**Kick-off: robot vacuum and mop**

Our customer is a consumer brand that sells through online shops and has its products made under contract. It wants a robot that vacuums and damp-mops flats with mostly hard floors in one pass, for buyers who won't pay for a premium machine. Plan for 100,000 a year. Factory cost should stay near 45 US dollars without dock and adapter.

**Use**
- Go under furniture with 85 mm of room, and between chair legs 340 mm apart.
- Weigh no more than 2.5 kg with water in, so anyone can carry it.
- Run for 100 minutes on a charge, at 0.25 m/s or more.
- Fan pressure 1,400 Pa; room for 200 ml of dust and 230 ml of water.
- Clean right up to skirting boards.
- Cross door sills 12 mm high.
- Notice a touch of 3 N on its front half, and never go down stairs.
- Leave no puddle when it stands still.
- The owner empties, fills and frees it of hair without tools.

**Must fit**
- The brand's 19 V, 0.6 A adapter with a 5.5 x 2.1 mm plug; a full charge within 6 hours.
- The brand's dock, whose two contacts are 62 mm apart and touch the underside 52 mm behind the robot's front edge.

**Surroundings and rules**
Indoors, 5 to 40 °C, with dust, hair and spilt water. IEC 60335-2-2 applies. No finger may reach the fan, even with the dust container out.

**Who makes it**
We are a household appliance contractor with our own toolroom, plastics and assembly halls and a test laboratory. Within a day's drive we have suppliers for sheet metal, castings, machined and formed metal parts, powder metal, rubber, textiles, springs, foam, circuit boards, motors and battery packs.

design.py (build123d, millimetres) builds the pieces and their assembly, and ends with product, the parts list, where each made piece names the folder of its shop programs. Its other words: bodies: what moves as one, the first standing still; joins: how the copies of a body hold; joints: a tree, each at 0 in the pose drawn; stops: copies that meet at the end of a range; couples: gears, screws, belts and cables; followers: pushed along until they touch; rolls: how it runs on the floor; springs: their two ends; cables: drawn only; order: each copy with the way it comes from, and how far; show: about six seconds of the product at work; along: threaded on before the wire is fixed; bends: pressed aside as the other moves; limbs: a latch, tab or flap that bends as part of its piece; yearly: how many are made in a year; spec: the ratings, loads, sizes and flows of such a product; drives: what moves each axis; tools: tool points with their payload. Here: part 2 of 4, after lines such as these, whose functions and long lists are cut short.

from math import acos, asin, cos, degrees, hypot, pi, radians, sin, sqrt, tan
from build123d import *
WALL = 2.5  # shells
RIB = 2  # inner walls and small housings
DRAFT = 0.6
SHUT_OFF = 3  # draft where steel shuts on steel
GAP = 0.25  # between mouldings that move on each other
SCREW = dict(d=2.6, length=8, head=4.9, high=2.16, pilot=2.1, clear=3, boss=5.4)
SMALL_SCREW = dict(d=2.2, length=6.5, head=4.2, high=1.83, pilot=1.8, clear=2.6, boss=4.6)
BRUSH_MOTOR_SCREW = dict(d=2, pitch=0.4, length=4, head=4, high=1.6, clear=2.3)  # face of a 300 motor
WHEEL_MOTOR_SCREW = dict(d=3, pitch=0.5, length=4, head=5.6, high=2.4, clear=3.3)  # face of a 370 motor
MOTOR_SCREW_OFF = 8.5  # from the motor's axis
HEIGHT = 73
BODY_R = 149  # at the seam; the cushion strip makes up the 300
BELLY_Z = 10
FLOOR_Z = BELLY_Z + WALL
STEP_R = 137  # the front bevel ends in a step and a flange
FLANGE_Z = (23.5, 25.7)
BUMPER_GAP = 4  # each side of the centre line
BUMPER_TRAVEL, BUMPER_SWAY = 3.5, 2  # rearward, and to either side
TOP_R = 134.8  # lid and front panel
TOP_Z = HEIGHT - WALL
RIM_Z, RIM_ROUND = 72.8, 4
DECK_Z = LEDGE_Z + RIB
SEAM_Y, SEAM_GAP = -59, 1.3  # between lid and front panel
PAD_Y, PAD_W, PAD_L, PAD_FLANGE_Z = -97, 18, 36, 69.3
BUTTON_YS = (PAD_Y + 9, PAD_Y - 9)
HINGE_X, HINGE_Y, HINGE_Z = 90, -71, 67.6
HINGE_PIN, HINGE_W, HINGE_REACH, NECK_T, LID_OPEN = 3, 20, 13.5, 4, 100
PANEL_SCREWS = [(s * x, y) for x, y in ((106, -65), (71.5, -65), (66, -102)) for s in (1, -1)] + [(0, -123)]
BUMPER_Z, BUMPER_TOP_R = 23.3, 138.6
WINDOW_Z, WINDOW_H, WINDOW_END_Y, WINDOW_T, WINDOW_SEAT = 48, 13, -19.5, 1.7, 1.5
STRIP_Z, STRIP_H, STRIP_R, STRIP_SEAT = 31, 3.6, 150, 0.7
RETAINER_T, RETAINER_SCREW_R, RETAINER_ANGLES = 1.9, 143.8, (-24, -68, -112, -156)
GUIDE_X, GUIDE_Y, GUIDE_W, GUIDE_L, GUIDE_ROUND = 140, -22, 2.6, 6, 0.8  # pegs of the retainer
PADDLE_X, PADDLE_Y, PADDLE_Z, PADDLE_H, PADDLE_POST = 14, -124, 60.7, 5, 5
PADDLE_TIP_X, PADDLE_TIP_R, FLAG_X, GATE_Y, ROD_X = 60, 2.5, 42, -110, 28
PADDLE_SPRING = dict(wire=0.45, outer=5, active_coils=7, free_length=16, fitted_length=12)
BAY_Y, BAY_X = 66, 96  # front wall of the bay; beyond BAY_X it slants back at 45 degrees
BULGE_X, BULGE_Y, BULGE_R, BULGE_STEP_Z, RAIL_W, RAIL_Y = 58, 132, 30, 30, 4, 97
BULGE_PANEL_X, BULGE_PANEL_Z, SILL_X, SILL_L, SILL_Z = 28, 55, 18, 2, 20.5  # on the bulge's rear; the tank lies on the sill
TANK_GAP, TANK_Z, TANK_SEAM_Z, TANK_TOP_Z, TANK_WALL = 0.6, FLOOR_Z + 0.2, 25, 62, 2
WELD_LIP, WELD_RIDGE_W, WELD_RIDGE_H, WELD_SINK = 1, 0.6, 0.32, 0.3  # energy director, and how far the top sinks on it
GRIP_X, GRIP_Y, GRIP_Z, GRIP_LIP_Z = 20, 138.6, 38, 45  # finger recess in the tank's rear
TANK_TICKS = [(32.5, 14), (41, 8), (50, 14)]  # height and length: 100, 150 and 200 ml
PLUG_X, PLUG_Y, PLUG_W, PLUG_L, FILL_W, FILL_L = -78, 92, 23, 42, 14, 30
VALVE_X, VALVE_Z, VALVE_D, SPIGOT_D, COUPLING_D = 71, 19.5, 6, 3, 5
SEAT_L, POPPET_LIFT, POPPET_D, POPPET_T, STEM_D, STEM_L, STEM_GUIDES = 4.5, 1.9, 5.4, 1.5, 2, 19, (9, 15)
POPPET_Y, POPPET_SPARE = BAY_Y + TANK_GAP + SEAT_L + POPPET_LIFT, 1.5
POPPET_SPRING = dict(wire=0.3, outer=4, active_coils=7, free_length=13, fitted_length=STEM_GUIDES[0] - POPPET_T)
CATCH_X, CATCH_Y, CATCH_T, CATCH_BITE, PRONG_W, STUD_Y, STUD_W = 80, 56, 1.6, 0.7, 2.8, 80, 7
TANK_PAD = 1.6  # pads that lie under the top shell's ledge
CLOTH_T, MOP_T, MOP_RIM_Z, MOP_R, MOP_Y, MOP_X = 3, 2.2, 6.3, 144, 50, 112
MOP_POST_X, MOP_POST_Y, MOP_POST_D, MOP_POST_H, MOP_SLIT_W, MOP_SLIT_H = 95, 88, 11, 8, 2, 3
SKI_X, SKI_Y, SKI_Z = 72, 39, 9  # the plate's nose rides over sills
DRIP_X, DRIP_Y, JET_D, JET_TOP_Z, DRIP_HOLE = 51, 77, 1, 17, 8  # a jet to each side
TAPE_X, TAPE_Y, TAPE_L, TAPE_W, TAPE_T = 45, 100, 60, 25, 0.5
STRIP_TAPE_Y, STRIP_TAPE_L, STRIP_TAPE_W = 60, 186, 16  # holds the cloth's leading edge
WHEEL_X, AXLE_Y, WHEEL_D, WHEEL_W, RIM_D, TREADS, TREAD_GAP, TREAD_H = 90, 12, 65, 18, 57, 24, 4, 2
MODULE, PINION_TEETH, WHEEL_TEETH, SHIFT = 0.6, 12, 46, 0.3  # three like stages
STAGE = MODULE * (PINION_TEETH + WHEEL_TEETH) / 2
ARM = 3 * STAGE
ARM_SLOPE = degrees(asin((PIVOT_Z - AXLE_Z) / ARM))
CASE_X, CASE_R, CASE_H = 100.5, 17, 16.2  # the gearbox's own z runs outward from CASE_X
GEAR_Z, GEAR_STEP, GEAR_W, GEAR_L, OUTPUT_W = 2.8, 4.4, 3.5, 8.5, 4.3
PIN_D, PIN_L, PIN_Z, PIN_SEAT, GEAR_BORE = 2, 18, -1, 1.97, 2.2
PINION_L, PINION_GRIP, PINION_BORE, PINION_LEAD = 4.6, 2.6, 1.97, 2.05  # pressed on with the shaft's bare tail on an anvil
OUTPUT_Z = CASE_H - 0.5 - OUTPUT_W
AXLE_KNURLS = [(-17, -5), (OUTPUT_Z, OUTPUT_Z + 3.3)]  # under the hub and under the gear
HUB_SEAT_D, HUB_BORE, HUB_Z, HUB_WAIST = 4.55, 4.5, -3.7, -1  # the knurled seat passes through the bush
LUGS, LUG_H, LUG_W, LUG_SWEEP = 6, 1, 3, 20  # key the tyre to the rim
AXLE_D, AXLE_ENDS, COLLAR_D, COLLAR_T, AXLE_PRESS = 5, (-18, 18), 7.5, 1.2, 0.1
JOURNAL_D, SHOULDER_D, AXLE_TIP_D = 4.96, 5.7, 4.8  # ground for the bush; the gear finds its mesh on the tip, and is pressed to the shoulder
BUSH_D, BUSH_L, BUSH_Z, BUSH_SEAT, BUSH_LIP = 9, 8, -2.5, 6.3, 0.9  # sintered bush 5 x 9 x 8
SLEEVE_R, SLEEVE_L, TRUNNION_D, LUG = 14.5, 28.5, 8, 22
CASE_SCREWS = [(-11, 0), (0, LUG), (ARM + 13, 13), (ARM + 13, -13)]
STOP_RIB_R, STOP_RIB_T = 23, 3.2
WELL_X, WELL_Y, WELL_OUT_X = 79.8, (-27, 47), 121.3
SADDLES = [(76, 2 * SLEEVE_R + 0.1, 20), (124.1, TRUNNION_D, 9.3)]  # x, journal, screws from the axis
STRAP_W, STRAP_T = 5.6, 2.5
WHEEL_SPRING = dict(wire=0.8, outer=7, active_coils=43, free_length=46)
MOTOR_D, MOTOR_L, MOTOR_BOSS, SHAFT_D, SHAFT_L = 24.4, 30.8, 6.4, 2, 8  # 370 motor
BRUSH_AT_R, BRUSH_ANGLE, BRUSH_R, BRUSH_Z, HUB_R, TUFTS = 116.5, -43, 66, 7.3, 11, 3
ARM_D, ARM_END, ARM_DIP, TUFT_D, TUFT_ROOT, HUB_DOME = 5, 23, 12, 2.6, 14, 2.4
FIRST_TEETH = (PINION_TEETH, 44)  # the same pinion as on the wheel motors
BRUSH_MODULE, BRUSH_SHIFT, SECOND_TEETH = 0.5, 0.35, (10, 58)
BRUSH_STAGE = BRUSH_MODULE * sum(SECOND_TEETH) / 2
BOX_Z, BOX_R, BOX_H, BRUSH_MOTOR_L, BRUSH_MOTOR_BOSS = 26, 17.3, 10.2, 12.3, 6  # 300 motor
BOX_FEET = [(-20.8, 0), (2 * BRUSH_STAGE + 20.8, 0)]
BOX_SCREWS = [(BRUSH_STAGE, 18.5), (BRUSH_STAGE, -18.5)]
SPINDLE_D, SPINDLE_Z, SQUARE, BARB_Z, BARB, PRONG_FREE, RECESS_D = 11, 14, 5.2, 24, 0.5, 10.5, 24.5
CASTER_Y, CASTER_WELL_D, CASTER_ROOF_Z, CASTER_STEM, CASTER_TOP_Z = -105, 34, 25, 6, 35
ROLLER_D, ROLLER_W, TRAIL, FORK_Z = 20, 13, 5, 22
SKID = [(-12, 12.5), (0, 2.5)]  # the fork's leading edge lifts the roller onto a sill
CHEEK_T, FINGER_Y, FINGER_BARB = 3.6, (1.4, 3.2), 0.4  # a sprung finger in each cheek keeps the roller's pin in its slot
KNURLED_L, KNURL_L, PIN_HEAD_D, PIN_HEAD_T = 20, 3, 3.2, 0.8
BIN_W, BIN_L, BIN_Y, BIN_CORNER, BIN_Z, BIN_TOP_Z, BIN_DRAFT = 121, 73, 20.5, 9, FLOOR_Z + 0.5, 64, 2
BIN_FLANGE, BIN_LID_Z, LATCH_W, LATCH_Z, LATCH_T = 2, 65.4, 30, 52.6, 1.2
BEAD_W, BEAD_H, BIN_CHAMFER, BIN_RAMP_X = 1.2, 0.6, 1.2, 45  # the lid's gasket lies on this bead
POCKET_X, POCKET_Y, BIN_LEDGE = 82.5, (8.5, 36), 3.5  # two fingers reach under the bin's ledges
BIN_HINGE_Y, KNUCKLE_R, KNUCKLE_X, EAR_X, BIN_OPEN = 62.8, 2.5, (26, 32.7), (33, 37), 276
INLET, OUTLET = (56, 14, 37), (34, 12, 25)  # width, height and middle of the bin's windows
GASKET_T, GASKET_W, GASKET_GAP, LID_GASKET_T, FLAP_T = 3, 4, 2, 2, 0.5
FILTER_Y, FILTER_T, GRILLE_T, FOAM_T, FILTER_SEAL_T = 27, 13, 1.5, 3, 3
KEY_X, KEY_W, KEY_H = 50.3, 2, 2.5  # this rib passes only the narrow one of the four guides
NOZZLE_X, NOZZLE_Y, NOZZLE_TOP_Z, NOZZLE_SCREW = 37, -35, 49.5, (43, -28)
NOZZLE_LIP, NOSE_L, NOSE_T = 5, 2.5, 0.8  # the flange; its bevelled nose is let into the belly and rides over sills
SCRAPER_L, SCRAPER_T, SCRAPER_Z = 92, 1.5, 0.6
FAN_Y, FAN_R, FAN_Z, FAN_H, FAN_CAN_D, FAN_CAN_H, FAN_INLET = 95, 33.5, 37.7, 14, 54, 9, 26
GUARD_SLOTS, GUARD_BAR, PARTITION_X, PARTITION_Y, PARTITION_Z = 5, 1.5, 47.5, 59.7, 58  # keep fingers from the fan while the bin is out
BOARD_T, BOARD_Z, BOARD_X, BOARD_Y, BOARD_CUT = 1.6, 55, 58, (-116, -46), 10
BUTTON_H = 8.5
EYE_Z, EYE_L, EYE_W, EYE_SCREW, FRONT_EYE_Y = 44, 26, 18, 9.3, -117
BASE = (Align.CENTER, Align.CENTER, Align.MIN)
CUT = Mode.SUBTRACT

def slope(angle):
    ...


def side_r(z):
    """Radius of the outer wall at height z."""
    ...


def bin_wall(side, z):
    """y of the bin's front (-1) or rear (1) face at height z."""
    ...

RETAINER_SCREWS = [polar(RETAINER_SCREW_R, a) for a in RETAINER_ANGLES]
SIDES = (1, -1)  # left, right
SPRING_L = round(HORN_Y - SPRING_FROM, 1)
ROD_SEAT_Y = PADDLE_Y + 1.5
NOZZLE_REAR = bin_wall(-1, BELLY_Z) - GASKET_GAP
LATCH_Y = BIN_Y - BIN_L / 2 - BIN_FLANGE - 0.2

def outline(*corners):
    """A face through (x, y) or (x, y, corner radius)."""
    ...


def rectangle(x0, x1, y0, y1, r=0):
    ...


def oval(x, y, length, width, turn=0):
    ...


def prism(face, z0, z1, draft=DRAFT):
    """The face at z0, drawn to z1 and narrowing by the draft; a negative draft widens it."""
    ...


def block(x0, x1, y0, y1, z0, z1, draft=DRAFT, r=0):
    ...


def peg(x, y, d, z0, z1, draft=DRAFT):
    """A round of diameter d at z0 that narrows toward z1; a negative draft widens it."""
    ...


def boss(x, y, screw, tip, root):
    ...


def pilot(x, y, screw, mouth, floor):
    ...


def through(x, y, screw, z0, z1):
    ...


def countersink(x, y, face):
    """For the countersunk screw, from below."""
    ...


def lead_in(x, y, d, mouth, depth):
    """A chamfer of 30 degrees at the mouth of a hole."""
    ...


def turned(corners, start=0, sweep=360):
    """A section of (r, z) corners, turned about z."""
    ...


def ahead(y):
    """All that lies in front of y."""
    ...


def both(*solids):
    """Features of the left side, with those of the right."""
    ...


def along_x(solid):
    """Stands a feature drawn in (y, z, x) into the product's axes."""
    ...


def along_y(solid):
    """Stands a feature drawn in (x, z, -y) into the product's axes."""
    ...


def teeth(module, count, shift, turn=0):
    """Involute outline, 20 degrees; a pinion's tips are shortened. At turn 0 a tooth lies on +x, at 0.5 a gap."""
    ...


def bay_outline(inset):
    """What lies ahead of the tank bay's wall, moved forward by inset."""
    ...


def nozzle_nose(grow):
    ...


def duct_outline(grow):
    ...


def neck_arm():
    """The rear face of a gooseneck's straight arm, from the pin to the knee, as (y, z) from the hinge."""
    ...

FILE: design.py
def make_front_panel():
    with BuildPart() as panel:
        with BuildSketch(Plane.XY.offset(TOP_Z)):
            Circle(TOP_R)
            add(rectangle(-200, 200, SEAM_Y, 200), mode=CUT)
            add(oval(0, PAD_Y, PAD_L + 0.4, PAD_W + 0.4, 90), mode=CUT)
        extrude(amount=WALL)
        chamfer(panel.faces().sort_by(Axis.Z)[-1].edges().filter_by(GeomType.CIRCLE).sort_by(SortBy.LENGTH)[-1], 0.4)
        add([boss(x, y, SMALL_SCREW, DECK_Z, TOP_Z) for x, y in PANEL_SCREWS])
        add([pilot(x, y, SMALL_SCREW, DECK_Z, TOP_Z + 0.8) for x, y in PANEL_SCREWS], mode=CUT)
        add(both(*[block(x - 1.3, x + 1.3, HINGE_Y - 1.4, HINGE_Y + 1.4, TOP_Z, HINGE_Z + HINGE_PIN / 2 + GAP / 2, 0) for x in (HINGE_X + s * (HINGE_REACH - 1.5) for s in SIDES)]))  # keep the pins in their saddles
        arm = prism(outline(*neck_arm(), (-NECK_T, neck_arm()[1][1]), (-NECK_T, 0)), -HINGE_W / 2 - GAP, HINGE_W / 2 + GAP, 0)
        add(both(Pos(HINGE_X, HINGE_Y, HINGE_Z) * Rot(LID_OPEN, 0, 0) * along_x(arm)), mode=CUT)  # the open lid's arms lie in these seats
    return panel.part


def make_button_pad():
    with BuildPart() as pad:
        with BuildSketch(Plane.XY.offset(TOP_Z)):
            add(oval(0, PAD_Y, PAD_L, PAD_W, 90))
        extrude(amount=WALL + 0.2)
        fillet(pad.faces().sort_by(Axis.Z)[-1].edges(), 1)
        add(prism(oval(0, PAD_Y, PAD_L + 5.5, PAD_W + 5.5, 90), PAD_FLANGE_Z - 0.25, TOP_Z, 0))  # the front panel squeezes this flange
        add([peg(0, y, 5, PAD_FLANGE_Z, BOARD_Z + BOARD_T + BUTTON_H + 0.2, 3) for y in BUTTON_YS])
    return pad.part


# ---------------------------------------------------------------- bumper

def wall_layer(outer, inner, z0=20, z1=66):
    """A layer of the side wall between two depths."""
    return turned([(side_r(z0) - inner, z0), (side_r(z0) - outer, z0), (side_r(z1) - outer, z1), (side_r(z1) - inner, z1)], 180, 180)


def band(z, height, inset=0, flare=0):
    """A band round the front, with round ends near the bumper's ends; it may flare toward the front."""
    r, y, reach = height / 2 - inset, WINDOW_END_Y - height / 2, 150
    with BuildSketch() as side:
        with BuildLine():
            Polyline((y, z + r), (y - reach, z + r + reach * slope(flare)), (y - reach, z - r - reach * slope(flare)), (y, z - r))
            ThreePointArc((y, z - r), (y + r, z), (y, z + r))
        make_face()
    return along_x(prism(side.face(), -200, 200, 0))


def make_bumper():
    inside = lambda z: side_r(z) - WALL
    lug = SMALL_SCREW["boss"] / 2
    with BuildPart() as bumper:
        add([along_y(prism(outline((x - lug - 0.3, BUMPER_Z), (x + lug + 0.3, BUMPER_Z), (x + lug + 0.3, BUMPER_Z + 8), (x - lug - 0.3, BUMPER_Z + 8)), 20 - y, -y - lug, DRAFT)) for x, y in RETAINER_SCREWS])
        add(wall_layer(1.2, 20), mode=Mode.INTERSECT)
        with BuildSketch(Plane.XZ):
            add(outline((BUMPER_TOP_R, TOP_Z + 0.5), (inside(TOP_Z), TOP_Z + 0.03), (inside(BUMPER_Z), BUMPER_Z + 0.25), (side_r(BUMPER_Z), BUMPER_Z), (side_r(RIM_Z - 0.4), RIM_Z - 0.4, RIM_ROUND), (BUMPER_TOP_R, HEIGHT)))
        revolve(axis=Axis.Z)
        add(ahead(-BUMPER_GAP), mode=Mode.INTERSECT)
        add(wall_layer(-1, WINDOW_SEAT) & band(WINDOW_Z, WINDOW_H, flare=DRAFT), mode=CUT)
        add(wall_layer(-1, 4) & band(WINDOW_Z, WINDOW_H, 1.6, DRAFT), mode=CUT)
        add(wall_layer(-1, STRIP_SEAT) & band(STRIP_Z, STRIP_H), mode=CUT)
        add(retainer_pilots(), mode=CUT)
    return bumper.part


def retainer_pilots():
    return [pilot(x, y, SMALL_SCREW, BUMPER_Z - 1, BUMPER_Z + 6) for x, y in RETAINER_SCREWS]


def make_window():
    with BuildPart() as window:
        add(wall_layer(WINDOW_SEAT - WINDOW_T, WINDOW_SEAT))
        add(band(WINDOW_Z, WINDOW_H, 0.1, DRAFT), mode=Mode.INTERSECT)
    return window.part


def make_cushion_strip():
    low, high = STRIP_Z - STRIP_H / 2 + 0.1, STRIP_Z + STRIP_H / 2 - 0.1
    with BuildPart() as strip:
        add(turned([(side_r(low) - STRIP_SEAT, low), (STRIP_R, low, 1.2), (STRIP_R, high, 1.2), (side_r(high) - STRIP_SEAT, high)], 180, 180))
        add(block(-200, 200, -200, WINDOW_END_Y - 1.2, 0, HEIGHT, 0), mode=Mode.INTERSECT)
    return strip.part


def make_retainer():
    with BuildPart() as retainer:
        with BuildSketch(Plane.XY.offset(BUMPER_Z - RETAINER_T)):
            Circle(side_r(BUMPER_Z) - 0.3)
            with Locations((0, -BUMPER_TRAVEL)):
                SlotCenterToCenter(2 * BUMPER_SWAY, 2 * STEP_R + 0.8, mode=CUT)
            add(rectangle(-200, 200, -BUMPER_GAP, 200), mode=CUT)
        extrude(amount=RETAINER_T)
        chamfer(retainer.faces().sort_by(Axis.Z)[0].edges().sort_by(SortBy.LENGTH)[-1], 1)
        add(both(block(GUIDE_X - GUIDE_W / 2, GUIDE_X + GUIDE_W / 2, GUIDE_Y - GUIDE_L / 2, GUIDE_Y + GUIDE_L / 2, BUMPER_Z, FLANGE_Z[1] + 0.4, 0, GUIDE_ROUND)))
        add([peg(x, y, SMALL_SCREW["boss"], BUMPER_Z, BUMPER_Z + 0.2, 0) for x, y in RETAINER_SCREWS])  # seats under the bumper's lugs
        add([through(x, y, SMALL_SCREW, BUMPER_Z - 3, BUMPER_Z + 1) for x, y in RETAINER_SCREWS], mode=CUT)
    return retainer.part


def make_paddle():
    reach = side_r(PADDLE_Z + PADDLE_H / 2) - WALL - PADDLE_TIP_R - 0.02
    tip = (PADDLE_TIP_X - PADDLE_X, -sqrt(reach**2 - PADDLE_TIP_X**2) - PADDLE_Y)
    flag, rod, half = FLAG_X - PADDLE_X, ROD_X - PADDLE_X, ROD_SEAT_Y - PADDLE_Y
    with BuildPart() as paddle:
        with BuildSketch():
            Circle(PADDLE_POST / 2 + RIB)
            add(outline((0, half), (0, -half), (flag + 4, -half), (tip[0], tip[1] - half), (tip[0], tip[1] + half), (flag + 4.5, half)))
            with Locations(tip):
                Circle(PADDLE_TIP_R)
                Circle(0.8, mode=CUT)
            add(rectangle(flag - 0.7, flag + 0.7, 0, GATE_Y - 0.5 - PADDLE_Y))  # breaks the light gate
            Circle((PADDLE_POST + GAP + 0.1) / 2, mode=CUT)
        extrude(amount=PADDLE_H / 2, both=True)
        add(block(rod - 1.1, rod + 1.1, 0, half + 7, -1.1, 1.1, 0))  # carries the spring
    return paddle.part


def spring_tube(spring, length):
    with BuildPart() as tube:
        Cylinder(spring["outer"] / 2, length, align=BASE)
        Cylinder(spring["outer"] / 2 - spring["wire"], length, align=BASE, mode=CUT)
    return tube.part


def make_paddle_spring():
    return spring_tube(PADDLE_SPRING, PADDLE_SPRING["fitted_length"])


def make_poppet_spring():
    return spring_tube(POPPET_SPRING, POPPET_SPRING["fitted_length"])


def make_wheel_spring():
    return spring_tube(WHEEL_SPRING, SPRING_L)


# ---------------------------------------------------------------- wheel modules: x runs from the motor to the axle, z outward

def case_outline(inset=0):
    return oval(ARM / 2, 0, ARM + 2 * (CASE_R - inset), 2 * (CASE_R - inset))


def case_plate():
    """The outline of floor and cover: the case with its screw ears and the spring's lug."""
    with BuildSketch() as plate:
        add(case_outline())
        add(oval(0, LUG - 5, 17, 7, 90))
        with Locations(*CASE_SCREWS[2:]):
            Circle(SMALL_SCREW["boss"] / 2 + 0.4)
    return plate.face()


def make_left_gear_case():
    with BuildPart() as case:
        add([prism(case_plate(), 0, RIB), prism(case_outline(), 0, CASE_H)])
        add([boss(x, y, SMALL_SCREW, CASE_H, RIB) for x, y in CASE_SCREWS[1:]])
        add(prism(case_outline(RIB + 0.1), RIB, CASE_H + 1, -DRAFT), mode=CUT)
        add([boss(*CASE_SCREWS[0], SMALL_SCREW, CASE_H, RIB), peg(STAGE, 0, 5, GEAR_Z - 0.2, RIB, 0), peg(2 * STAGE, 0, 5, GEAR_Z + GEAR_STEP - 0.2, RIB, -DRAFT),
             peg(ARM, 0, BUSH_D + 4, RIB, BUSH_Z + BUSH_SEAT), peg(ARM, 0, BUSH_D + 4, 0, BUSH_Z - BUSH_LIP)])
        add(peg(0, 0, 2 * SLEEVE_R, -SLEEVE_L, 0, -DRAFT))  # holds the motor, and is the inner journal
        add([prism(oval(STAGE - 1.5, 0, 7.2, 4.2), 0, PIN_Z - 1, 0), peg(2 * STAGE, 0, 5, 0, PIN_Z - 1, 0)])  # deepen the pins' seats
        add(Rot(0, 0, ARM_SLOPE) * block(-STOP_RIB_T / 2, STOP_RIB_T / 2, -STOP_RIB_R, 1 - SLEEVE_R, 1, WELL_X - 1.5 - CASE_X))
        add([peg(0, 0, MOTOR_D + 0.1, 0, -SLEEVE_L - 1, -DRAFT), peg(0, 0, MOTOR_BOSS + 0.1, -1, RIB, 0), peg(ARM, 0, BUSH_D - 0.08, BUSH_Z, BUSH_Z + 3, 0), peg(ARM, 0, BUSH_D - 0.08, BUSH_Z + 3, BUSH_Z + BUSH_L, -DRAFT),
             peg(ARM, 0, AXLE_D + 1.5, BUSH_Z - 2, BUSH_Z, 0)]
            + [through(0, s * MOTOR_SCREW_OFF, WHEEL_MOTOR_SCREW, -1, RIB) for s in SIDES] + [peg(k * STAGE, 0, PIN_SEAT, PIN_Z, CASE_H, 0) for k in (1, 2)]
            + [lead_in((k + 1) * STAGE, 0, PIN_SEAT, GEAR_Z + k * GEAR_STEP - 0.2, -0.3) for k in (0, 1)]
            + [pilot(x, y, SMALL_SCREW, CASE_H, CASE_H - (7 if y == LUG else 13)) for x, y in CASE_SCREWS], mode=CUT)
    return case.part


def make_left_gear_cover():
    face, shoulder, end = CASE_H + RIB, WELL_OUT_X - 0.1 - CASE_X, WELL_OUT_X + 6 - CASE_X
    with BuildPart() as cover:
        add(prism(case_plate(), CASE_H, face, 0))
        add([peg(0, 0, TRUNNION_D + 4, face, shoulder, 0), peg(0, 0, TRUNNION_D, shoulder, end), peg(STAGE, 0, 5, GEAR_Z + GEAR_L + 0.2, CASE_H, -DRAFT),
             peg(2 * STAGE, 0, 5, CASE_H - 0.3, CASE_H, 0), peg(ARM, 0, AXLE_D + 4, CASE_H - 0.3, CASE_H, 0), peg(ARM, 0, AXLE_D + 4, face, face + 1.6, 0)])
        add([peg(0, 0, TRUNNION_D - 4, end - 1.8, CASE_H - 1, -DRAFT), peg(ARM, 0, AXLE_TIP_D + 0.2, CASE_H - 1, AXLE_ENDS[1] + 0.6, 0)]
            + [through(x, y, SMALL_SCREW, CASE_H, face) for x, y in CASE_SCREWS], mode=CUT)
        add([peg(STAGE, 0, PIN_D + 0.05, 1, PIN_Z + PIN_L + 0.2, 0), prism(oval(2 * STAGE, 0, PIN_D + 0.4, PIN_D + 0.05), 1, PIN_Z + PIN_L + 0.2, 0)], mode=CUT)  # a hole and a slot take the pins' ends
        add([lead_in(STAGE, 0, PIN_D, GEAR_Z + GEAR_L + 0.2, 1), lead_in(2 * STAGE, 0, PIN_D + 0.3, CASE_H - 0.3, 0.4), lead_in(ARM, 0, AXLE_TIP_D + 0.2, CASE_H - 0.3, 0.4)], mode=CUT)
    return cover.part


def other_hand(part):
    with BuildPart() as mirrored:
        add(mirror(part, Plane.XZ, mode=Mode.PRIVATE))
    return mirrored.part


def make_right_gear_case():
    return other_hand(make_left_gear_case())


def make_right_gear_cover():
    return other_hand(make_left_gear_cover())


def web_hollow(inner, outer, z0, z1):
    return peg(0, 0, 2 * outer, z0, z1, 0) - peg(0, 0, 2 * inner, z0, z1, 0)


def make_step_gear():
    with BuildPart() as gear:
        add(prism(teeth(MODULE, WHEEL_TEETH, -SHIFT, 0.5), 0, GEAR_W, 0))
        add(prism(teeth(MODULE, PINION_TEETH, SHIFT), GEAR_W, GEAR_L, 0))
        add([web_hollow(4.6, 11, 0, 0.8), web_hollow(4.6, 11, GEAR_W - 0.8, GEAR_W), peg(0, 0, GEAR_BORE, 0, GEAR_L, 0)], mode=CUT)
    return gear.part


def make_output_gear():
    with BuildPart() as gear:
        add(prism(teeth(MODULE, WHEEL_TEETH, -SHIFT, 0.5), 0, OUTPUT_W, 0))
        add([web_hollow(5, 11, 0, 1), web_hollow(5, 11, OUTPUT_W - 1, OUTPUT_W), peg(0, 0, AXLE_D - AXLE_PRESS, 0, OUTPUT_W, 0), lead_in(0, 0, AXLE_D - AXLE_PRESS, 0, 0.2)], mode=CUT)
    return gear.part


def pinion_bore(d, beyond=0):
    step = PINION_L - PINION_GRIP
    return peg(0, 0, PINION_LEAD, -beyond, step, 0) + peg(0, 0, d, step, PINION_L + beyond, 0)


def make_motor_pinion():
    with BuildPart() as pinion:
        add(prism(teeth(MODULE, PINION_TEETH, SHIFT), 0, PINION_L, 0))
        add(pinion_bore(PINION_BORE), mode=CUT)
    return pinion.part


def axle_profile(journal=JOURNAL_D):
    (low, high), r, seat, tip = AXLE_ENDS, AXLE_D / 2, HUB_SEAT_D / 2, AXLE_TIP_D / 2
    collar, knurl_end = BUSH_Z + BUSH_L + 0.15, AXLE_KNURLS[1][1]
    return [(0, low), (seat - 0.4, low), (seat, low + 0.4), (seat, HUB_Z), (journal / 2, HUB_Z + 0.4), (journal / 2, collar), (COLLAR_D / 2, collar), (COLLAR_D / 2, collar + COLLAR_T),
            (SHOULDER_D / 2, collar + COLLAR_T), (SHOULDER_D / 2, OUTPUT_Z), (r, OUTPUT_Z), (r, knurl_end), (tip, knurl_end + 0.3), (tip, high - 0.4), (tip - 0.4, high), (0, high)]


def make_axle():
    with BuildPart() as axle:
        with BuildSketch(Plane.XZ):
            Polygon(*axle_profile(), align=None)
        revolve(axis=Axis.Z)
    return axle.part


def rim_lugs():
    r, half = RIM_D / 2, LUG_W / 2
    return [turned([(r - 1, -half), (r + LUG_H, 0.4 - half), (r + LUG_H, half - 0.4), (r - 1, half)], 360 / LUGS * k, LUG_SWEEP) for k in range(LUGS)]


def make_wheel_hub():
    half, nose = WHEEL_W / 2, CASE_X - WHEEL_X + HUB_Z
    with BuildPart() as hub:
        add([peg(0, 0, RIM_D, 0, s * half, 2 * DRAFT) for s in SIDES] + rim_lugs())
        add(peg(0, 0, RIM_D - 4.6, RIB - half, half + 1, -DRAFT), mode=CUT)
        add(peg(0, 0, HUB_SEAT_D + 5, RIB - half, nose))
        add([Rot(0, 0, 60 * k) * block(3.5, RIM_D / 2 - 1.2, -0.8, 0.8, RIB - half, half - 3) for k in range(6)])
        add([peg(0, 0, HUB_BORE, -half, nose, 0), peg(0, 0, HUB_BORE + 0.8, nose, nose - 0.8, 30)], mode=CUT)
    return hub.part


def make_tyre():
    with BuildPart() as tyre:
        Cylinder(WHEEL_D / 2, WHEEL_W)
        chamfer(tyre.edges().filter_by(GeomType.CIRCLE), 0.8)
        Cylinder(RIM_D / 2 - 0.35, WHEEL_W, mode=CUT)  # stretched onto the hub
        add(rim_lugs(), mode=CUT)
        with BuildSketch():
            with PolarLocations(WHEEL_D / 2, TREADS, start_angle=180 / TREADS):
                Rectangle(2 * TREAD_H, TREAD_GAP)
        extrude(amount=WHEEL_W, both=True, mode=CUT)  # the gaps run straight across, so a sill's edge can enter them
    return tyre.part


def strap(journal, off):
    r = (journal + GAP) / 2
    with BuildPart() as part:
        with BuildSketch(Plane.YZ):
            Circle(r + STRAP_T)
            Rectangle(2 * off + STRAP_W, 2 * STRAP_T)
            Circle(r, mode=CUT)
        extrude(amount=STRAP_W, both=True)
        add(block(-STRAP_W / 2, STRAP_W / 2, -off - STRAP_W / 2, off + STRAP_W / 2, 0, r + 4, 1), mode=Mode.INTERSECT)
        add([through(0, s * off, SCREW, 0, STRAP_T) for s in SIDES], mode=CUT)
    return part.part


def make_motor_strap():
    return strap(*SADDLES[0][1:])


def make_pivot_strap():
    return strap(*SADDLES[1][1:])


# ---------------------------------------------------------------- side brushes: x runs from the brush to the motor

def box_outline(inset=0):
    return oval(BRUSH_STAGE, 0, 2 * (BRUSH_STAGE + BOX_R - inset), 2 * (BOX_R - inset))


def box_plate(ears):
    with BuildSketch() as plate:
        add(box_outline())
        with Locations(*BOX_SCREWS):
            Circle(SMALL_SCREW["boss"] / 2 + 0.3)
        for x, y in ears:
            add(oval(x + (3 if x < 0 else -3), y, 13, 7))
    return plate.face()


def make_brush_case():
    with BuildPart() as case:
        add([prism(box_plate(BOX_FEET), 0, RIB), prism(box_outline(), 0, BOX_H)] + [boss(x, y, SMALL_SCREW, BOX_H, RIB) for x, y in BOX_SCREWS])
        add(prism(box_outline(1.8), RIB, BOX_H + 1, -DRAFT), mode=CUT)
        add([peg(0, 0, SPINDLE_D + 4, 0, -6), peg(0, 0, SPINDLE_D + 4, RIB, RIB + 0.3, 0), peg(BRUSH_STAGE, 0, 4.5, RIB, RIB + 0.2, 0), peg(BRUSH_STAGE, 0, 5, 0, -1.5, 0)])
        add([peg(0, 0, SPINDLE_D + GAP, RIB + 0.4, -7), peg(BRUSH_STAGE, 0, PIN_SEAT, -0.3, BOX_H, 0)] + [through(x, y, SCREW, 0, RIB) for x, y in BOX_FEET]
            + [pilot(x, y, SMALL_SCREW, BOX_H, RIB) for x, y in BOX_SCREWS], mode=CUT)
    return case.part


def make_brush_cover():
    top, eye = BOX_H + RIB, EYE_Z - BOX_Z
    with BuildPart() as cover:
        add(prism(box_plate([]), BOX_H, top, 0))
        add([boss(s * EYE_SCREW, 0, SMALL_SCREW, eye, top) for s in SIDES] + [peg(-1, s * 8, 3, BOX_H, RIB + 0.6 + GEAR_W, 2) for s in SIDES]
            + [peg(BRUSH_STAGE, 0, 3.6, BOX_H, BOX_H - 0.4, 0), peg(BRUSH_STAGE, 0, 5, top, top + 0.9, 0)])
        add([pilot(s * EYE_SCREW, 0, SMALL_SCREW, eye, top - 0.5) for s in SIDES] + [through(x, y, SMALL_SCREW, BOX_H, top) for x, y in BOX_SCREWS]
            + [through(2 * BRUSH_STAGE, s * MOTOR_SCREW_OFF, BRUSH_MOTOR_SCREW, BOX_H, top) for s in SIDES]
            + [peg(2 * BRUSH_STAGE, 0, BRUSH_MOTOR_BOSS + 0.1, BOX_H, top, 0), peg(BRUSH_STAGE, 0, PIN_D + 0.05, BOX_H - 1, top - 0.2, 0)], mode=CUT)
    return cover.part


def make_brush_step_gear():
    with BuildPart() as gear:
        add(prism(teeth(BRUSH_MODULE, SECOND_TEETH[0], BRUSH_SHIFT), RIB + 0.3, 6.6, 0))
        add(prism(teeth(MODULE, FIRST_TEETH[1], 0, 0.5), 6.6, BOX_H - 0.6, 0))
        add([web_hollow(3.4, 10.5, 6.6, 7.2), web_hollow(3.4, 10.5, BOX_H - 1.2, BOX_H), peg(0, 0, GEAR_BORE, 0, BOX_H, 0)], mode=CUT)
    return gear.part


def make_brush_spindle():
    low, catch, end, half = RIB + 0.4, BARB_Z - BOX_Z, SPINDLE_Z - BOX_Z, SQUARE / 2
    with BuildPart() as spindle:
        add(prism(teeth(BRUSH_MODULE, SECOND_TEETH[1], -BRUSH_SHIFT, 0.5), low, low + GEAR_W, 0))
        add(web_hollow(SPINDLE_D / 2 + 1.2, 12, low, low + 1.4), mode=CUT)
        add(peg(0, 0, SPINDLE_D, low, end))
        add([block(-half, half, -half, half, catch, end - 1, -DRAFT), block(-half - BARB - 0.2, half + BARB + 0.2, -half, half, catch, BOX_H, -DRAFT)], mode=CUT)
    return spindle.part


def along_arm(d, r0, r1, draft=0):
    """A round on the axis of a brush's arm, which dips from the hub's rim."""
    return Pos(HUB_R, 0, 0) * Rot(0, ARM_DIP, 0) * along_x(peg(0, 0, d, r0 - HUB_R, r1 - HUB_R, draft))


def make_brush_hub():
    """z = 0 is where the arms leave its rim."""
    rim, half, catch, end = -ARM_D / 2, SQUARE / 2, BARB_Z + 0.1 - BRUSH_Z, SPINDLE_Z - BRUSH_Z
    low = rim - HUB_DOME  # the domed underside lifts the arms over a sill
    with BuildPart() as hub:
        with BuildSketch(Plane.XZ):
            add(outline((0, low), (5, low), (HUB_R, rim, 2), (HUB_R - 0.3, end - 2), (HUB_R - 2, end - 2), (HUB_R - 2.2, rim + 1.3, 0.6), (4.6, low + RIB), (0, low + RIB)))
        revolve(axis=Axis.Z)
        add([Rot(0, 0, 360 / TUFTS * k) * along_arm(ARM_D - 0.2, HUB_R - 1.4, ARM_END + 2, 1) for k in range(TUFTS)])
        Cylinder(ARM_END, 40, mode=Mode.INTERSECT)
        add([block(-2, 2, s * 4.4 - 0.8, s * 4.4 + 0.8, low + 1, end - 0.15) for s in SIDES])  # these bear on the spindle's end
        prong = along_y(prism(outline((0.8, low + 1), (half - 0.25, low + 1), (half - 0.1, catch - 0.15), (half + BARB, catch + 0.45), (half + BARB, catch + 0.9),
                                      (half - 0.5, catch + 3), (1.05, catch + 3)), -half, half, 0))
        add(both(prong & block(-5, 5, -half, half, low + 1, catch + 4)))  # two prongs drive the brush and click into the spindle; a pull lets them go
        add(block(-1.5, 1.5, -0.8, 0.8, low + 1, catch - PRONG_FREE))
        add(both(block(half - 0.25, half + 2, -half, half, low - 1, low + RIB + 0.4, 0)), mode=CUT)
        add([Rot(0, 0, 360 / TUFTS * k) * along_arm(TUFT_D, TUFT_ROOT, ARM_END + 2) for k in range(TUFTS)], mode=CUT)
    return hub.part


def make_tuft():
    start, thick, bundles, fan = ARM_END + 1.5, 1.6, 6, 11
    length, high, low = BRUSH_R - start, (HUB_R - start) * slope(ARM_DIP), thick / 2 - BRUSH_Z
    touch = start + (high - low) / slope(ARM_DIP / 2)
    with BuildPart() as tuft:
        with BuildSketch(Plane.XZ):
            with BuildLine():
                TangentArc((start, high), (touch, low), tangent=(1, -slope(ARM_DIP)))
                Line((touch, low), (BRUSH_R, low))
            trace(line_width=thick)
        extrude(amount=fan, both=True)
        with BuildSketch():
            Polygon((start - 1, -1), (BRUSH_R, -fan / 2), (BRUSH_R, fan / 2), (start - 1, 1), align=None)
            for k in range(1, bundles):
                y = fan * k / bundles - fan / 2
                Polygon((start + length * 0.35, y * 0.46), (BRUSH_R + 1, y - 0.25), (BRUSH_R + 1, y + 0.25), align=None, mode=CUT)
        extrude(amount=BRUSH_Z + 1, both=True, mode=Mode.INTERSECT)
        add(along_arm(TUFT_D, TUFT_ROOT, start + 2))
    return tuft.part


# ---------------------------------------------------------------- caster

def finger_window():
    """The steel that forms the barb of a finger comes down through this."""
    inner, top = ROLLER_W / 2 + 0.15, FORK_Z + RIB + 1
    near, far, z = FINGER_Y[1], TRAIL - PIN_D / 2 + FINGER_BARB, ROLLER_D / 2 - 1
    return block(0, 20, near, far, z, top, -DRAFT) & block(inner - 0.3, inner + CHEEK_T + 0.3, 0, 10, z, top, -SHUT_OFF)

def make_caster_fork():
    inner, z, r = ROLLER_W / 2 + 0.15, ROLLER_D / 2, PIN_D / 2 + 0.02
    (front, back), crest = FINGER_Y, TRAIL - PIN_D / 2 + FINGER_BARB
    cheek = outline(*[(*c, 3) for c in SKID], (TRAIL + 4, SKID[1][1], 2), (TRAIL + 6.5, FORK_Z), (SKID[0][0] - 0.2, FORK_Z))
    gaps = outline((front - 1.4, 0), (front - 1.15, FORK_Z), (front - 0.15, FORK_Z), (front, z - 4), (back - 0.05, z - 4), (back, z - 1), (crest, z - 1), (crest + 0.1, 0))
    slot = outline((crest - 0.1, 0), (crest - 0.1, z), (TRAIL + r, z), (TRAIL + r + 0.6, 0))
    barb = outline((back - 0.5, z - 4), (back - 0.05, z - 4), (crest, z - 1.3), (crest, z - 0.85), (back - 0.5, z - 0.35 + crest - back))
    with BuildPart() as fork:
        add(both(along_x(prism(cheek, 0, 12, 0)) & block(inner, inner + CHEEK_T, -20, 20, FORK_Z, 0)))
        add([peg(0, 0, CASTER_WELL_D - 2, FORK_Z, FORK_Z + RIB, 0), peg(0, 0, CASTER_STEM, CASTER_TOP_Z, FORK_Z + RIB, -DRAFT)])
        add([along_x(prism(gaps, -12, 12, 0)), along_x(prism(slot, -PIN_L / 2 - 0.15, PIN_L / 2 + 0.15, 0)), along_x(peg(TRAIL, z, 2 * r, -PIN_L / 2 - 0.15, PIN_L / 2 + 0.15, 0)),
             *both(finger_window()), pilot(0, 0, SCREW, CASTER_TOP_Z, FORK_Z + 1.5)], mode=CUT)
        add(both(along_x(prism(barb, inner + 0.2, PIN_L / 2 - 0.9, 0))))  # the roller pulls out with its pin, to be freed of hair
    return fork.part


def knurled_pin_profile():
    r, head = PIN_D / 2, PIN_HEAD_D / 2
    return [(0, -KNURLED_L), (r - 0.3, -KNURLED_L), (r, 0.3 - KNURLED_L), (r, 0), (head, 0), (head, PIN_HEAD_T), (0, PIN_HEAD_T)]


def make_knurled_pin():
    with BuildPart() as pin:
        with BuildSketch(Plane.XZ):
            Polygon(*knurled_pin_profile(), align=None)
        revolve(axis=Axis.Z)
    return pin.part


def make_caster_roller():
    r, half, bore = ROLLER_D / 2, ROLLER_W / 2, GEAR_BORE / 2
    with BuildPart() as roller:
        with BuildSketch(Plane.XZ):
            with BuildLine():
                Polyline((r - 1.8, half - 0.4), (r - 3.2, half - 0.4), (r - 3.3, 0.9), (bore + 1.9, 0.9), (bore + 1.7, half), (bore, half), (bore, 0))
                mirror(about=Plane.XZ)
                ThreePointArc((r - 1.8, half - 0.4), (r, 0), (r - 1.8, 0.4 - half))
            make_face()
        revolve(axis=Axis.Z)
    return roller.part


# ---------------------------------------------------------------- air way

def window_way(size, y0, y1):
    width, height, z = size
    return along_y(prism(rectangle(-width / 2, width / 2, z - height / 2, z + height / 2, 2), -y0, -y1, 0))


def make_nozzle():
    rear, under, half = NOZZLE_REAR, BELLY_Z - RIB, NOZZLE_SCREW[0] + NOZZLE_LIP
    with BuildPart() as room:
        add(block(RIB - NOZZLE_X, NOZZLE_X - RIB, NOZZLE_Y + RIB, rear - RIB + 0.1, under - 0.5, NOZZLE_TOP_Z - RIB, BIN_DRAFT))
        fillet(room.faces().sort_by(Axis.Z)[-1].edges().sort_by(Axis.Y)[0], 8)
    with BuildPart() as nozzle:
        add(block(-NOZZLE_X, NOZZLE_X, NOZZLE_Y, rear, BELLY_Z, NOZZLE_TOP_Z, BIN_DRAFT))
        fillet(nozzle.faces().sort_by(Axis.Z)[-1].edges().sort_by(Axis.Y)[0], 8 + RIB)
        add([along_x(prism(outline((NOZZLE_Y - NOZZLE_LIP, BELLY_Z), (NOZZLE_Y, under), (rear, under), (rear, BELLY_Z)), -half, half, 0)), nozzle_nose(0)])
        add([room.part, window_way(INLET, rear - 5, rear + 1), *both(countersink(*NOZZLE_SCREW, under))], mode=CUT)
    return nozzle.part


def sheet(face, thickness):
    with BuildPart() as cut:
        extrude(face, thickness, dir=(0, 0, 1))
    return cut.part


def frame(width, height, border, r):
    with BuildSketch() as ring:
        RectangleRounded(width + 2 * border, height + 2 * border, r + border)
        RectangleRounded(width, height, r, mode=CUT)
    return ring.face()


def make_scraper():
    """Its tongue is held between the nozzle and the edge of the floor."""
    half = [(SCRAPER_L / 2, SCRAPER_Z, 1), (SCRAPER_L / 2, BELLY_Z - 0.1), (NOZZLE_X - 1, BELLY_Z - 0.1), (NOZZLE_X - 1, FLOOR_Z)]
    return sheet(outline(*half, *[(-c[0], *c[1:]) for c in half[::-1]]), SCRAPER_T)


def make_inlet_gasket():
    return sheet(frame(*INLET[:2], GASKET_W, 2), GASKET_T)


def make_outlet_gasket():
    return sheet(frame(*OUTLET[:2], GASKET_W - 0.5, 2), GASKET_T)


def make_fan_gasket():
    return sheet(web_hollow(FAN_INLET / 2, FAN_INLET / 2 + GASKET_W, 0, 1).faces().sort_by(Axis.Z)[0], GASKET_T)


def make_lid_gasket():
    return sheet(frame(BIN_W - 2 * RIB, BIN_L - 2 * RIB, GASKET_W - 0.4, BIN_CORNER - RIB), LID_GASKET_T)


def make_inlet_flap():
    width, height, _ = INLET
    return sheet(rectangle(-width / 2 - 2, width / 2 + 2, -height / 2 - 2, height / 2 + 7, 1), FLAP_T)


def make_battery_pad():
    return sheet(rectangle(-25, 25, -12, 12, 2), 2)


def bin_outline(grow=0):
    return rectangle(-BIN_W / 2 - grow, BIN_W / 2 + grow, BIN_Y - BIN_L / 2 - grow, BIN_Y + BIN_L / 2 + grow, BIN_CORNER + grow)


def bin_hinge_hole(d, x0, x1):
    return along_x(peg(BIN_HINGE_Y, BIN_LID_Z, d, x0, x1, 0))


def bin_hinge_part(xs, d, *bar):
    """An eye of the bin's hinge between two x, on a bar through these (y, z) corners."""
    with BuildPart() as eye:
        with BuildSketch(Plane.YZ):
            Polygon(*bar, align=None)
            with Locations((BIN_HINGE_Y, BIN_LID_Z)):
                Circle(KNUCKLE_R)
                Circle(d / 2, mode=CUT)
        extrude(amount=BIN_W / 2, both=True)
        middle = bar[0][1] + 1
        add(block(*xs, BIN_Y, BIN_Y + BIN_L, middle, HEIGHT) + block(*xs, BIN_Y, BIN_Y + BIN_L, middle, LATCH_Z), mode=Mode.INTERSECT)
    return eye.part


def make_dust_bin():
    floor, half, rim, y = BIN_Z + RIB, BIN_L / 2, BIN_TOP_Z - BEAD_H, BIN_HINGE_Y
    under, eye = rim - RIB, BIN_TOP_Z - RIB
    ear = bin_hinge_part(EAR_X, PIN_SEAT, (BIN_Y + half + 1, eye), (y + 1, eye), (y + KNUCKLE_R, eye + 1), (y + KNUCKLE_R, BIN_LID_Z), (y - KNUCKLE_R, BIN_LID_Z),
                         (y - KNUCKLE_R, rim + 0.3), (BIN_Y + half + 1, rim + 0.3))
    with BuildPart() as ribs:  # guides of the filter frame
        front, rear, wide, narrow = FILTER_Y - 1.2, FILTER_Y + FILTER_T + 1.2, KEY_X - KEY_W, KEY_X + KEY_W
        add([block(*sorted((x, s * BIN_W / 2)), y - 1.1, y + 1.1, floor - 1, BIN_TOP_Z - 12) for s, x, y in ((1, wide, front), (-1, -wide, front), (1, narrow, rear), (-1, -wide, rear))])
        add(prism(bin_outline(-1), BIN_TOP_Z, BIN_Z, BIN_DRAFT), mode=Mode.INTERSECT)
    with BuildPart() as dust_bin:
        add(prism(bin_outline(), BIN_TOP_Z, BIN_Z, BIN_DRAFT))
        chamfer(dust_bin.faces().sort_by(Axis.Z)[0].edges(), BIN_CHAMFER)
        split(bisect_by=Plane.XY.offset(rim), keep=Keep.BOTTOM)
        add([prism(bin_outline(BIN_FLANGE), rim, under, 0), block(-BIN_W / 2 - BIN_LEDGE, BIN_W / 2 + BIN_LEDGE, POCKET_Y[0] + 1.5, POCKET_Y[1] - 1.5, rim, under, 0, 1.5)])
        add(prism(bin_outline(0.4), rim, BIN_TOP_Z, 0) - prism(bin_outline(0.4 - BEAD_W), rim, BIN_TOP_Z, 0))
        add(block(-10, 10, BIN_Y - half - BIN_FLANGE, BIN_Y, under, LATCH_Z))  # the latch catches under this lug
        add(both(ear))
        add(prism(bin_outline(-RIB), BIN_TOP_Z, floor, BIN_DRAFT), mode=CUT)
        add(ribs.part)
        add([window_way(INLET, BIN_Y - half - 1, BIN_Y - half + 5), window_way(OUTLET, BIN_Y + half - 5, BIN_Y + half + 1)], mode=CUT)
    return dust_bin.part


def latch_window():
    """The steel that forms the latch's hook comes down through this."""
    return block(-10, 10, LATCH_Y - 0.15, LATCH_Y + 2.2, LATCH_Z, BIN_LID_Z + RIB + 1, -DRAFT)


def make_bin_lid():
    y, top, rear = LATCH_Y, BIN_LID_Z + RIB, BIN_Y + BIN_L / 2
    with BuildPart() as rib:
        add(prism(bin_outline(-RIB - 1.5), BIN_LID_Z, BIN_LID_Z - 5))
        add(prism(bin_outline(-RIB - 3), BIN_LID_Z, BIN_LID_Z - 5, -DRAFT), mode=CUT)
        add(block(-100, 100, FILTER_Y - 2, FILTER_Y + FILTER_T + 2, top, LATCH_Z, -DRAFT), mode=CUT)
    with BuildPart() as lid:
        add([prism(bin_outline(BIN_FLANGE), BIN_LID_Z, top, 0), rib.part])
        add(both(bin_hinge_part(KNUCKLE_X, GEAR_BORE, (rear, BIN_LID_Z), (BIN_HINGE_Y, BIN_LID_Z), (BIN_HINGE_Y, top), (rear, top))))
        add(block(-LATCH_W / 2, LATCH_W / 2, y - LATCH_T - 0.2, y + 3, BIN_LID_Z, top, 0))
        add(block(-LATCH_W / 2, LATCH_W / 2, y - LATCH_T - 0.2, y, BIN_LID_Z, LATCH_Z - 2.6))
        add(along_x(prism(outline((y - 0.5, LATCH_Z), (y + 0.9, LATCH_Z), (y + 0.9, LATCH_Z - 0.6), (y - 0.2, LATCH_Z - 2.5), (y - 0.5, LATCH_Z - 2.5)), -9.5, 9.5, 0)))
        add([latch_window(), block(-31, 31, BIN_Y - 12, BIN_Y + 18, top - 0.3, top, 0, 3), block(-14, 14, BIN_Y - 33, BIN_Y - 24, top - 0.8, top, 0, 3)], mode=CUT)  # label seat, thumb grip
    return lid.part


def filter_outline(inset):
    """Seen from the rear: x across, y up. It follows the bin's draft, one gasket's gap inside it."""
    low, high, inset = BIN_Z + RIB, BIN_LID_Z, inset + GASKET_GAP
    half = lambda z: BIN_W / 2 - RIB - (BIN_TOP_Z - z) * slope(BIN_DRAFT) - inset
    return outline((-half(low), low + inset), (half(low), low + inset), (half(high), high - inset), (-half(high), high - inset))


def make_filter_seal():
    with BuildSketch() as ring:
        add(filter_outline(-GASKET_T))
        add(filter_outline(0.1), mode=CUT)
    return sheet(ring.face(), FILTER_SEAL_T)


def make_filter_frame():
    with BuildPart() as holder:
        add(prism(filter_outline(0), 0, FILTER_T))
        add(prism(filter_outline(1.7), 0, FILTER_T - GRILLE_T), mode=CUT)
        with BuildSketch(Plane.XY.offset(FILTER_T)):
            with Locations((0, (BIN_Z + RIB + BIN_LID_Z) / 2)):
                with GridLocations(16.6, 21, 6, 2):
                    RectangleRounded(14.2, 18, 1.5)
        extrude(amount=-GRILLE_T, mode=CUT)  # the grille is on the fan's side, and bears the pleats
        add(block(-KEY_X - KEY_W / 2, KEY_W / 2 - KEY_X, BIN_Z + RIB + GASKET_GAP + 1, BIN_LID_Z - GASKET_GAP - 1, FILTER_T, FILTER_T + KEY_H))
    return holder.part


def make_foam_filter():
    return sheet(filter_outline(1.3), FOAM_T)  # squeezed into the frame


def make_pleated_filter():
    deep, pitch = FILTER_T - GRILLE_T - FOAM_T, 4
    with BuildPart() as pleats:
        extrude(filter_outline(1.85), deep)
        folds = [along_y(prism(outline((x + off - 1.6, z), (x + off + 1.6, z), (x + off, abs(z - deep + 1))), -BIN_LID_Z + 6, -BIN_Z - RIB - 6, 0))
                 for x in range(-50, 50, pitch) for off, z in ((1, 0), (3, deep))]
        add(folds, mode=CUT)
    return pleats.part


def guard_slots(y0, y1):
    width, height, z = OUTLET
    pitch = (width + GUARD_BAR) / GUARD_SLOTS
    return [Pos((k - (GUARD_SLOTS - 1) / 2) * pitch, 0, 0) * window_way((pitch - GUARD_BAR, height, z), y0, y1) for k in range(GUARD_SLOTS)]


def make_fan_duct():
    top, front = FAN_Z - GASKET_GAP, bin_wall(1, FLOOR_Z) + GASKET_GAP
    with BuildPart() as duct:
        add(prism(duct_outline(RIB), FLOOR_Z, top, BIN_DRAFT))
        add(prism(duct_outline(0), FLOOR_Z, top - RIB, BIN_DRAFT), mode=CUT)
        add([peg(0, FAN_Y, FAN_INLET, top - RIB, top, 0), *guard_slots(front - 1, front + 5)], mode=CUT)
    return duct.part


# ---------------------------------------------------------------- tank and mop

def tank_form(inset, z):
    """The tank's solid from its seam up or down to z, less inset all round."""
    r = lambda h: side_r(h) - inset
    if z > TANK_SEAM_Z:
        side = [(r(TANK_SEAM_Z), TANK_SEAM_Z), (r(z), z)]
        recess = block(-GRIP_X - inset, GRIP_X + inset, GRIP_Y - inset, BODY_R + 10, GRIP_Z - inset, HEIGHT, -DRAFT)  # air passes in front of it
    else:
        side = [(r(TANK_SEAM_Z), TANK_SEAM_Z), (r(TANK_SEAM_Z) - 0.1, 21.5 + 0.4 * inset), (BODY_R - 8.5 - 0.4 * inset, z)]
        recess = block(-SILL_X - TANK_GAP - inset, SILL_X + TANK_GAP + inset, BULGE_Y - 5, BULGE_Y + SILL_L + TANK_GAP + inset, SILL_Z + 0.2 + inset, 0, -DRAFT)
    return turned([(0, TANK_SEAM_Z), *side, (0, z)]) - [prism(bay_outline(-TANK_GAP - inset), TANK_SEAM_Z, z, -DRAFT), recess]


def seam_outline(inset):
    with BuildSketch() as plan:
        Circle(side_r(TANK_SEAM_Z) - inset)
        add(bay_outline(-TANK_GAP - inset), mode=CUT)
    return plan.face()


def seam_taper(inset, draft):
    """The seam's outline, as high as the ridge on the lip."""
    foot, top = TANK_SEAM_Z + WELD_LIP, TANK_SEAM_Z + WELD_LIP + WELD_RIDGE_H
    return peg(0, 0, 2 * (side_r(TANK_SEAM_Z) - inset), foot, top, draft) - prism(bay_outline(-TANK_GAP - inset), foot, top, -draft)


def make_tank_top():
    with BuildPart() as top:
        add(tank_form(0, TANK_TOP_Z))
        add([tank_form(TANK_WALL, TANK_TOP_Z - TANK_WALL), prism(seam_outline(TANK_WALL / 2), TANK_SEAM_Z, TANK_SEAM_Z + WELD_LIP + WELD_SINK, 0)], mode=CUT)  # the step locates the weld
        split(bisect_by=Plane.XY.offset(TANK_SEAM_Z + WELD_SINK))
        inside = side_r(GRIP_LIP_Z) - TANK_WALL
        add(turned([(inside - 0.1, GRIP_Z - 1), (side_r(GRIP_Z - 1), GRIP_Z - 1), (side_r(GRIP_LIP_Z), GRIP_LIP_Z), (inside, GRIP_LIP_Z, 0.8)], 90 - 8.2, 16.4))  # a fingertip hooks behind this lip
        add(prism(oval(PLUG_X, PLUG_Y, PLUG_L + 4, PLUG_W + 4, 90), TANK_TOP_Z, TANK_TOP_Z + 0.8, 0) - prism(oval(PLUG_X, PLUG_Y, PLUG_L + 1, PLUG_W + 1, 90), TANK_TOP_Z, TANK_TOP_Z + 0.8, 0))
        add(both(*[prism(pad, TANK_TOP_Z, TANK_TOP_Z + TANK_PAD, 0) for pad in (oval(34, BULGE_Y + 4.2, 22, 3), oval(MOP_POST_X, MOP_POST_Y, 8, 2, 90))]))
        add(prism(oval(PLUG_X, PLUG_Y, FILL_L, FILL_W, 90), TANK_TOP_Z - 3, TANK_TOP_Z + 1, 0), mode=CUT)
        add([turned([(side_r(z) - 0.2, z - 0.4), (side_r(z) + 1, z - 1), (side_r(z) + 1, z + 1), (side_r(z) - 0.2, z + 0.4)], 44, degrees(length / BODY_R)) for z, length in TANK_TICKS], mode=CUT)
    return top.part


def valve_hole(reach):
    """The valve's seat, and in line with it the holes that guide the poppet."""
    return along_y(peg(VALVE_X, VALVE_Z, VALVE_D, -BAY_Y - 4, -BAY_Y + reach, 0) + peg(VALVE_X, VALVE_Z, STEM_D + GAP, -BAY_Y - 4, -POPPET_Y - STEM_L, 0))


def make_tank_base():
    socket, seat, x, y, half = TANK_Z + MOP_POST_H + 0.3, TANK_Z + MOP_POST_H - MOP_SLIT_H, CATCH_X, STUD_Y, STUD_W / 2
    stud = [(1, -5.5), (half, -0.4), (half, 0), (half - 2, 2 / slope(40))]  # a gentle way in, and a steep way out
    with BuildPart() as base:
        add(tank_form(0, TANK_Z))
        add(tank_form(TANK_WALL, TANK_Z + TANK_WALL), mode=CUT)
        with BuildSketch(Plane.XY.offset(TANK_SEAM_Z)):  # the lip that enters the top
            add(seam_outline(TANK_WALL / 2 + 0.09))
            add(seam_outline(TANK_WALL), mode=CUT)
        extrude(amount=WELD_LIP)
        add(seam_taper(0.75 * TANK_WALL - WELD_RIDGE_W / 2, 35) - seam_taper(0.75 * TANK_WALL + WELD_RIDGE_W / 2, -35))  # this ridge melts in the weld
        add(both(peg(MOP_POST_X, MOP_POST_Y, MOP_POST_D + 2 * TANK_WALL, TANK_Z + 1, socket + TANK_WALL), boss(MOP_POST_X, MOP_POST_Y, SMALL_SCREW, socket + 3.5, socket + 1)))
        add(both(prism(outline(*[(x + u, y + v) for u, v in stud], *[(x - u, y + v) for u, v in stud[::-1]]), TANK_Z, BELLY_Z - CATCH_T - 1.2),
                 block(x + 4, x + 7, BAY_Y - 0.13, BAY_Y + 2, TANK_SEAM_Z, TANK_Z + 2)))  # studs for the catches, and stops against the bay's wall
        add([block(VALVE_X - 3.5, VALVE_X + 3.5, POPPET_Y + off - 0.06, POPPET_Y + off + 1.5, TANK_Z + 1, VALVE_Z + 3.2) for off in STEM_GUIDES])
        add(both(peg(MOP_POST_X, MOP_POST_Y, MOP_POST_D + 2 * GAP, TANK_Z, socket), peg(x, y - 0.6, 3.2, TANK_Z, BELLY_Z - 4, -DRAFT)), mode=CUT)
        add(both(boss(MOP_POST_X, MOP_POST_Y, SMALL_SCREW, seat, socket + 1)))
        add(both(pilot(MOP_POST_X, MOP_POST_Y, SMALL_SCREW, seat, seat + 5.4)), mode=CUT)
        add(valve_hole(1), mode=CUT)
    return base.part


def make_fill_plug():
    with BuildPart() as plug:
        with BuildSketch():
            SlotOverall(PLUG_L, PLUG_W, rotation=90)
        extrude(amount=1.6)
        fillet(plug.faces().sort_by(Axis.Z)[-1].edges(), 1)
        add(prism(oval(0, 0, FILL_L + 0.6, FILL_W + 0.6, 90), 0, -4, 1))
        add([prism(oval(0, 0, FILL_L - 3.4, FILL_W - 3.4, 90), 0, -5, -1), peg(0, 0, 1.3, -1, 2, 0)], mode=CUT)  # hollow, and the tank's vent
    return plug.part


def make_valve_seat():
    r, bore = VALVE_D / 2 + 0.2, SPIGOT_D / 2 - 0.35
    with BuildPart() as seat:  # its bore seals on the spigot; the poppet shuts on its inner end
        with BuildSketch(Plane.XZ):
            Polygon((bore + 0.8, -0.5), (r + 1, -0.5), (r + 1, 0), (r, 0), (r, TANK_WALL + 0.1), (r + 0.4, TANK_WALL + 0.1), (bore + 0.9, SEAT_L), (bore, SEAT_L), (bore, 0.5), align=None)
        revolve(axis=Axis.Z)
    return seat.part


def make_poppet():
    with BuildPart() as poppet:
        Cylinder(POPPET_D / 2, POPPET_T, align=BASE)
        add([peg(0, 0, STEM_D + 1, POPPET_T, STEM_GUIDES[0] - POPPET_SPARE), peg(0, 0, STEM_D, STEM_GUIDES[0] - POPPET_SPARE, STEM_L)])
    return poppet.part


def make_coupling():
    r, bore, end = SPIGOT_D / 2, 0.6, POPPET_Y - BAY_Y + 3
    with BuildPart() as coupling:
        with BuildSketch(Plane.XZ):
            Polygon((bore + 0.1, -7.5), (r - 0.15, -7.5), (r, -1.5), (4, -1.5), (4, 0), (COUPLING_D / 2 + 0.04, 0), (COUPLING_D / 2 + 0.04, 2.4), (r, 2.9), (r - 0.1, end), (bore + 0.1, end), (bore, -0.75), align=None)
        revolve(axis=Axis.Z)
        add(block(-1.5, 1.5, 3, 6.2, -1.5, 0, 0))  # bayonet ear
        add(block(-r, r, -0.5, 0.5, end - 1.3, end, 0), mode=CUT)  # the water enters here while the end holds the poppet open
    return coupling.part


def make_tank_catch():
    """A flat fork; its two prongs close behind the tank's stud and draw it against its stops."""
    gap, lip, y = STUD_W / 2 + 0.15, STUD_W / 2 - CATCH_BITE, STUD_Y - CATCH_Y - 0.35
    crest = y + (gap - lip) / slope(40)
    half = [(4, -4, 1), (4, 2), (gap + PRONG_W, 6), (gap + PRONG_W, y + 5.5), (gap + 1, y + 5.5), (lip, crest + 0.6), (lip, crest), (gap, y), (gap, 7.5, 1.5)]
    with BuildPart() as catch:
        add(prism(outline(*half, *[(-c[0], *c[1:]) for c in half[::-1]]), -CATCH_T, 0, 0))
        add(peg(0, 5, 2, 0, 1.2, 0))
        add(through(0, 0, SMALL_SCREW, -CATCH_T, 0), mode=CUT)
    return catch.part


def mop_outline(inset=0):
    with BuildSketch() as plan:
        Circle(MOP_R - inset)
        x, y, wide = MOP_X - 16 - 0.4 * inset, MOP_Y + inset, MOP_X + 24 - inset
        add(outline((-x, y, 6), (x, y, 6), (wide, y + wide - x), (wide, 200), (-wide, 200), (-wide, y + wide - x)), mode=Mode.INTERSECT)
    return plan.face()


def make_mop_plate():
    top, end = CLOTH_T + MOP_T, TANK_Z + MOP_POST_H
    seat, post = end - MOP_SLIT_H, (MOP_POST_X, MOP_POST_Y)
    ski = outline((MOP_Y, CLOTH_T), (MOP_Y + 1, CLOTH_T), (MOP_Y + 1, top), (SKI_Y + 3, SKI_Z + 0.7), (SKI_Y, SKI_Z + 0.7), (SKI_Y, SKI_Z))
    bed = lambda x, y, length, width: block(x - length / 2 - 0.5, x + length / 2 + 0.5, y - width / 2 - 0.5, y + width / 2 + 0.5, CLOTH_T, CLOTH_T + 2 * TAPE_T, 0)
    with BuildPart() as plate:
        add(prism(mop_outline(), CLOTH_T, top, 0))
        add([prism(mop_outline(), top, MOP_RIM_Z, 0) - prism(mop_outline(1.6), top, MOP_RIM_Z, 0), *both(peg(DRIP_X, DRIP_Y, DRIP_HOLE + 3, top, MOP_RIM_Z, 0))])
        add(along_x(prism(ski, -SKI_X, SKI_X, 0)))
        add(both(peg(*post, MOP_POST_D + 0.15, top, end)))
        add(block(-12, 12, BULGE_Y + RAIL_W + 1, BULGE_Y + RAIL_W + 3, top, TANK_Z))  # bears on the tank's rear
        add(both(peg(*post, SMALL_SCREW["head"] + 2.4, seat - RIB, CLOTH_T, -1), through(*post, SMALL_SCREW, seat - RIB, seat), peg(*post, SMALL_SCREW["boss"] + 0.6, seat, end, -DRAFT),
                 block(MOP_POST_X - MOP_POST_D, MOP_POST_X + MOP_POST_D, MOP_POST_Y - MOP_SLIT_W / 2, MOP_POST_Y + MOP_SLIT_W / 2, seat, end, -DRAFT),
                 peg(DRIP_X, DRIP_Y, DRIP_HOLE, CLOTH_T, MOP_RIM_Z, -DRAFT), bed(TAPE_X, TAPE_Y, TAPE_L, TAPE_W)), mode=CUT)
        add(bed(0, STRIP_TAPE_Y, STRIP_TAPE_L, STRIP_TAPE_W), mode=CUT)
    return plate.part


def make_mop_cloth():
    return sheet(mop_outline(-0.5), CLOTH_T)
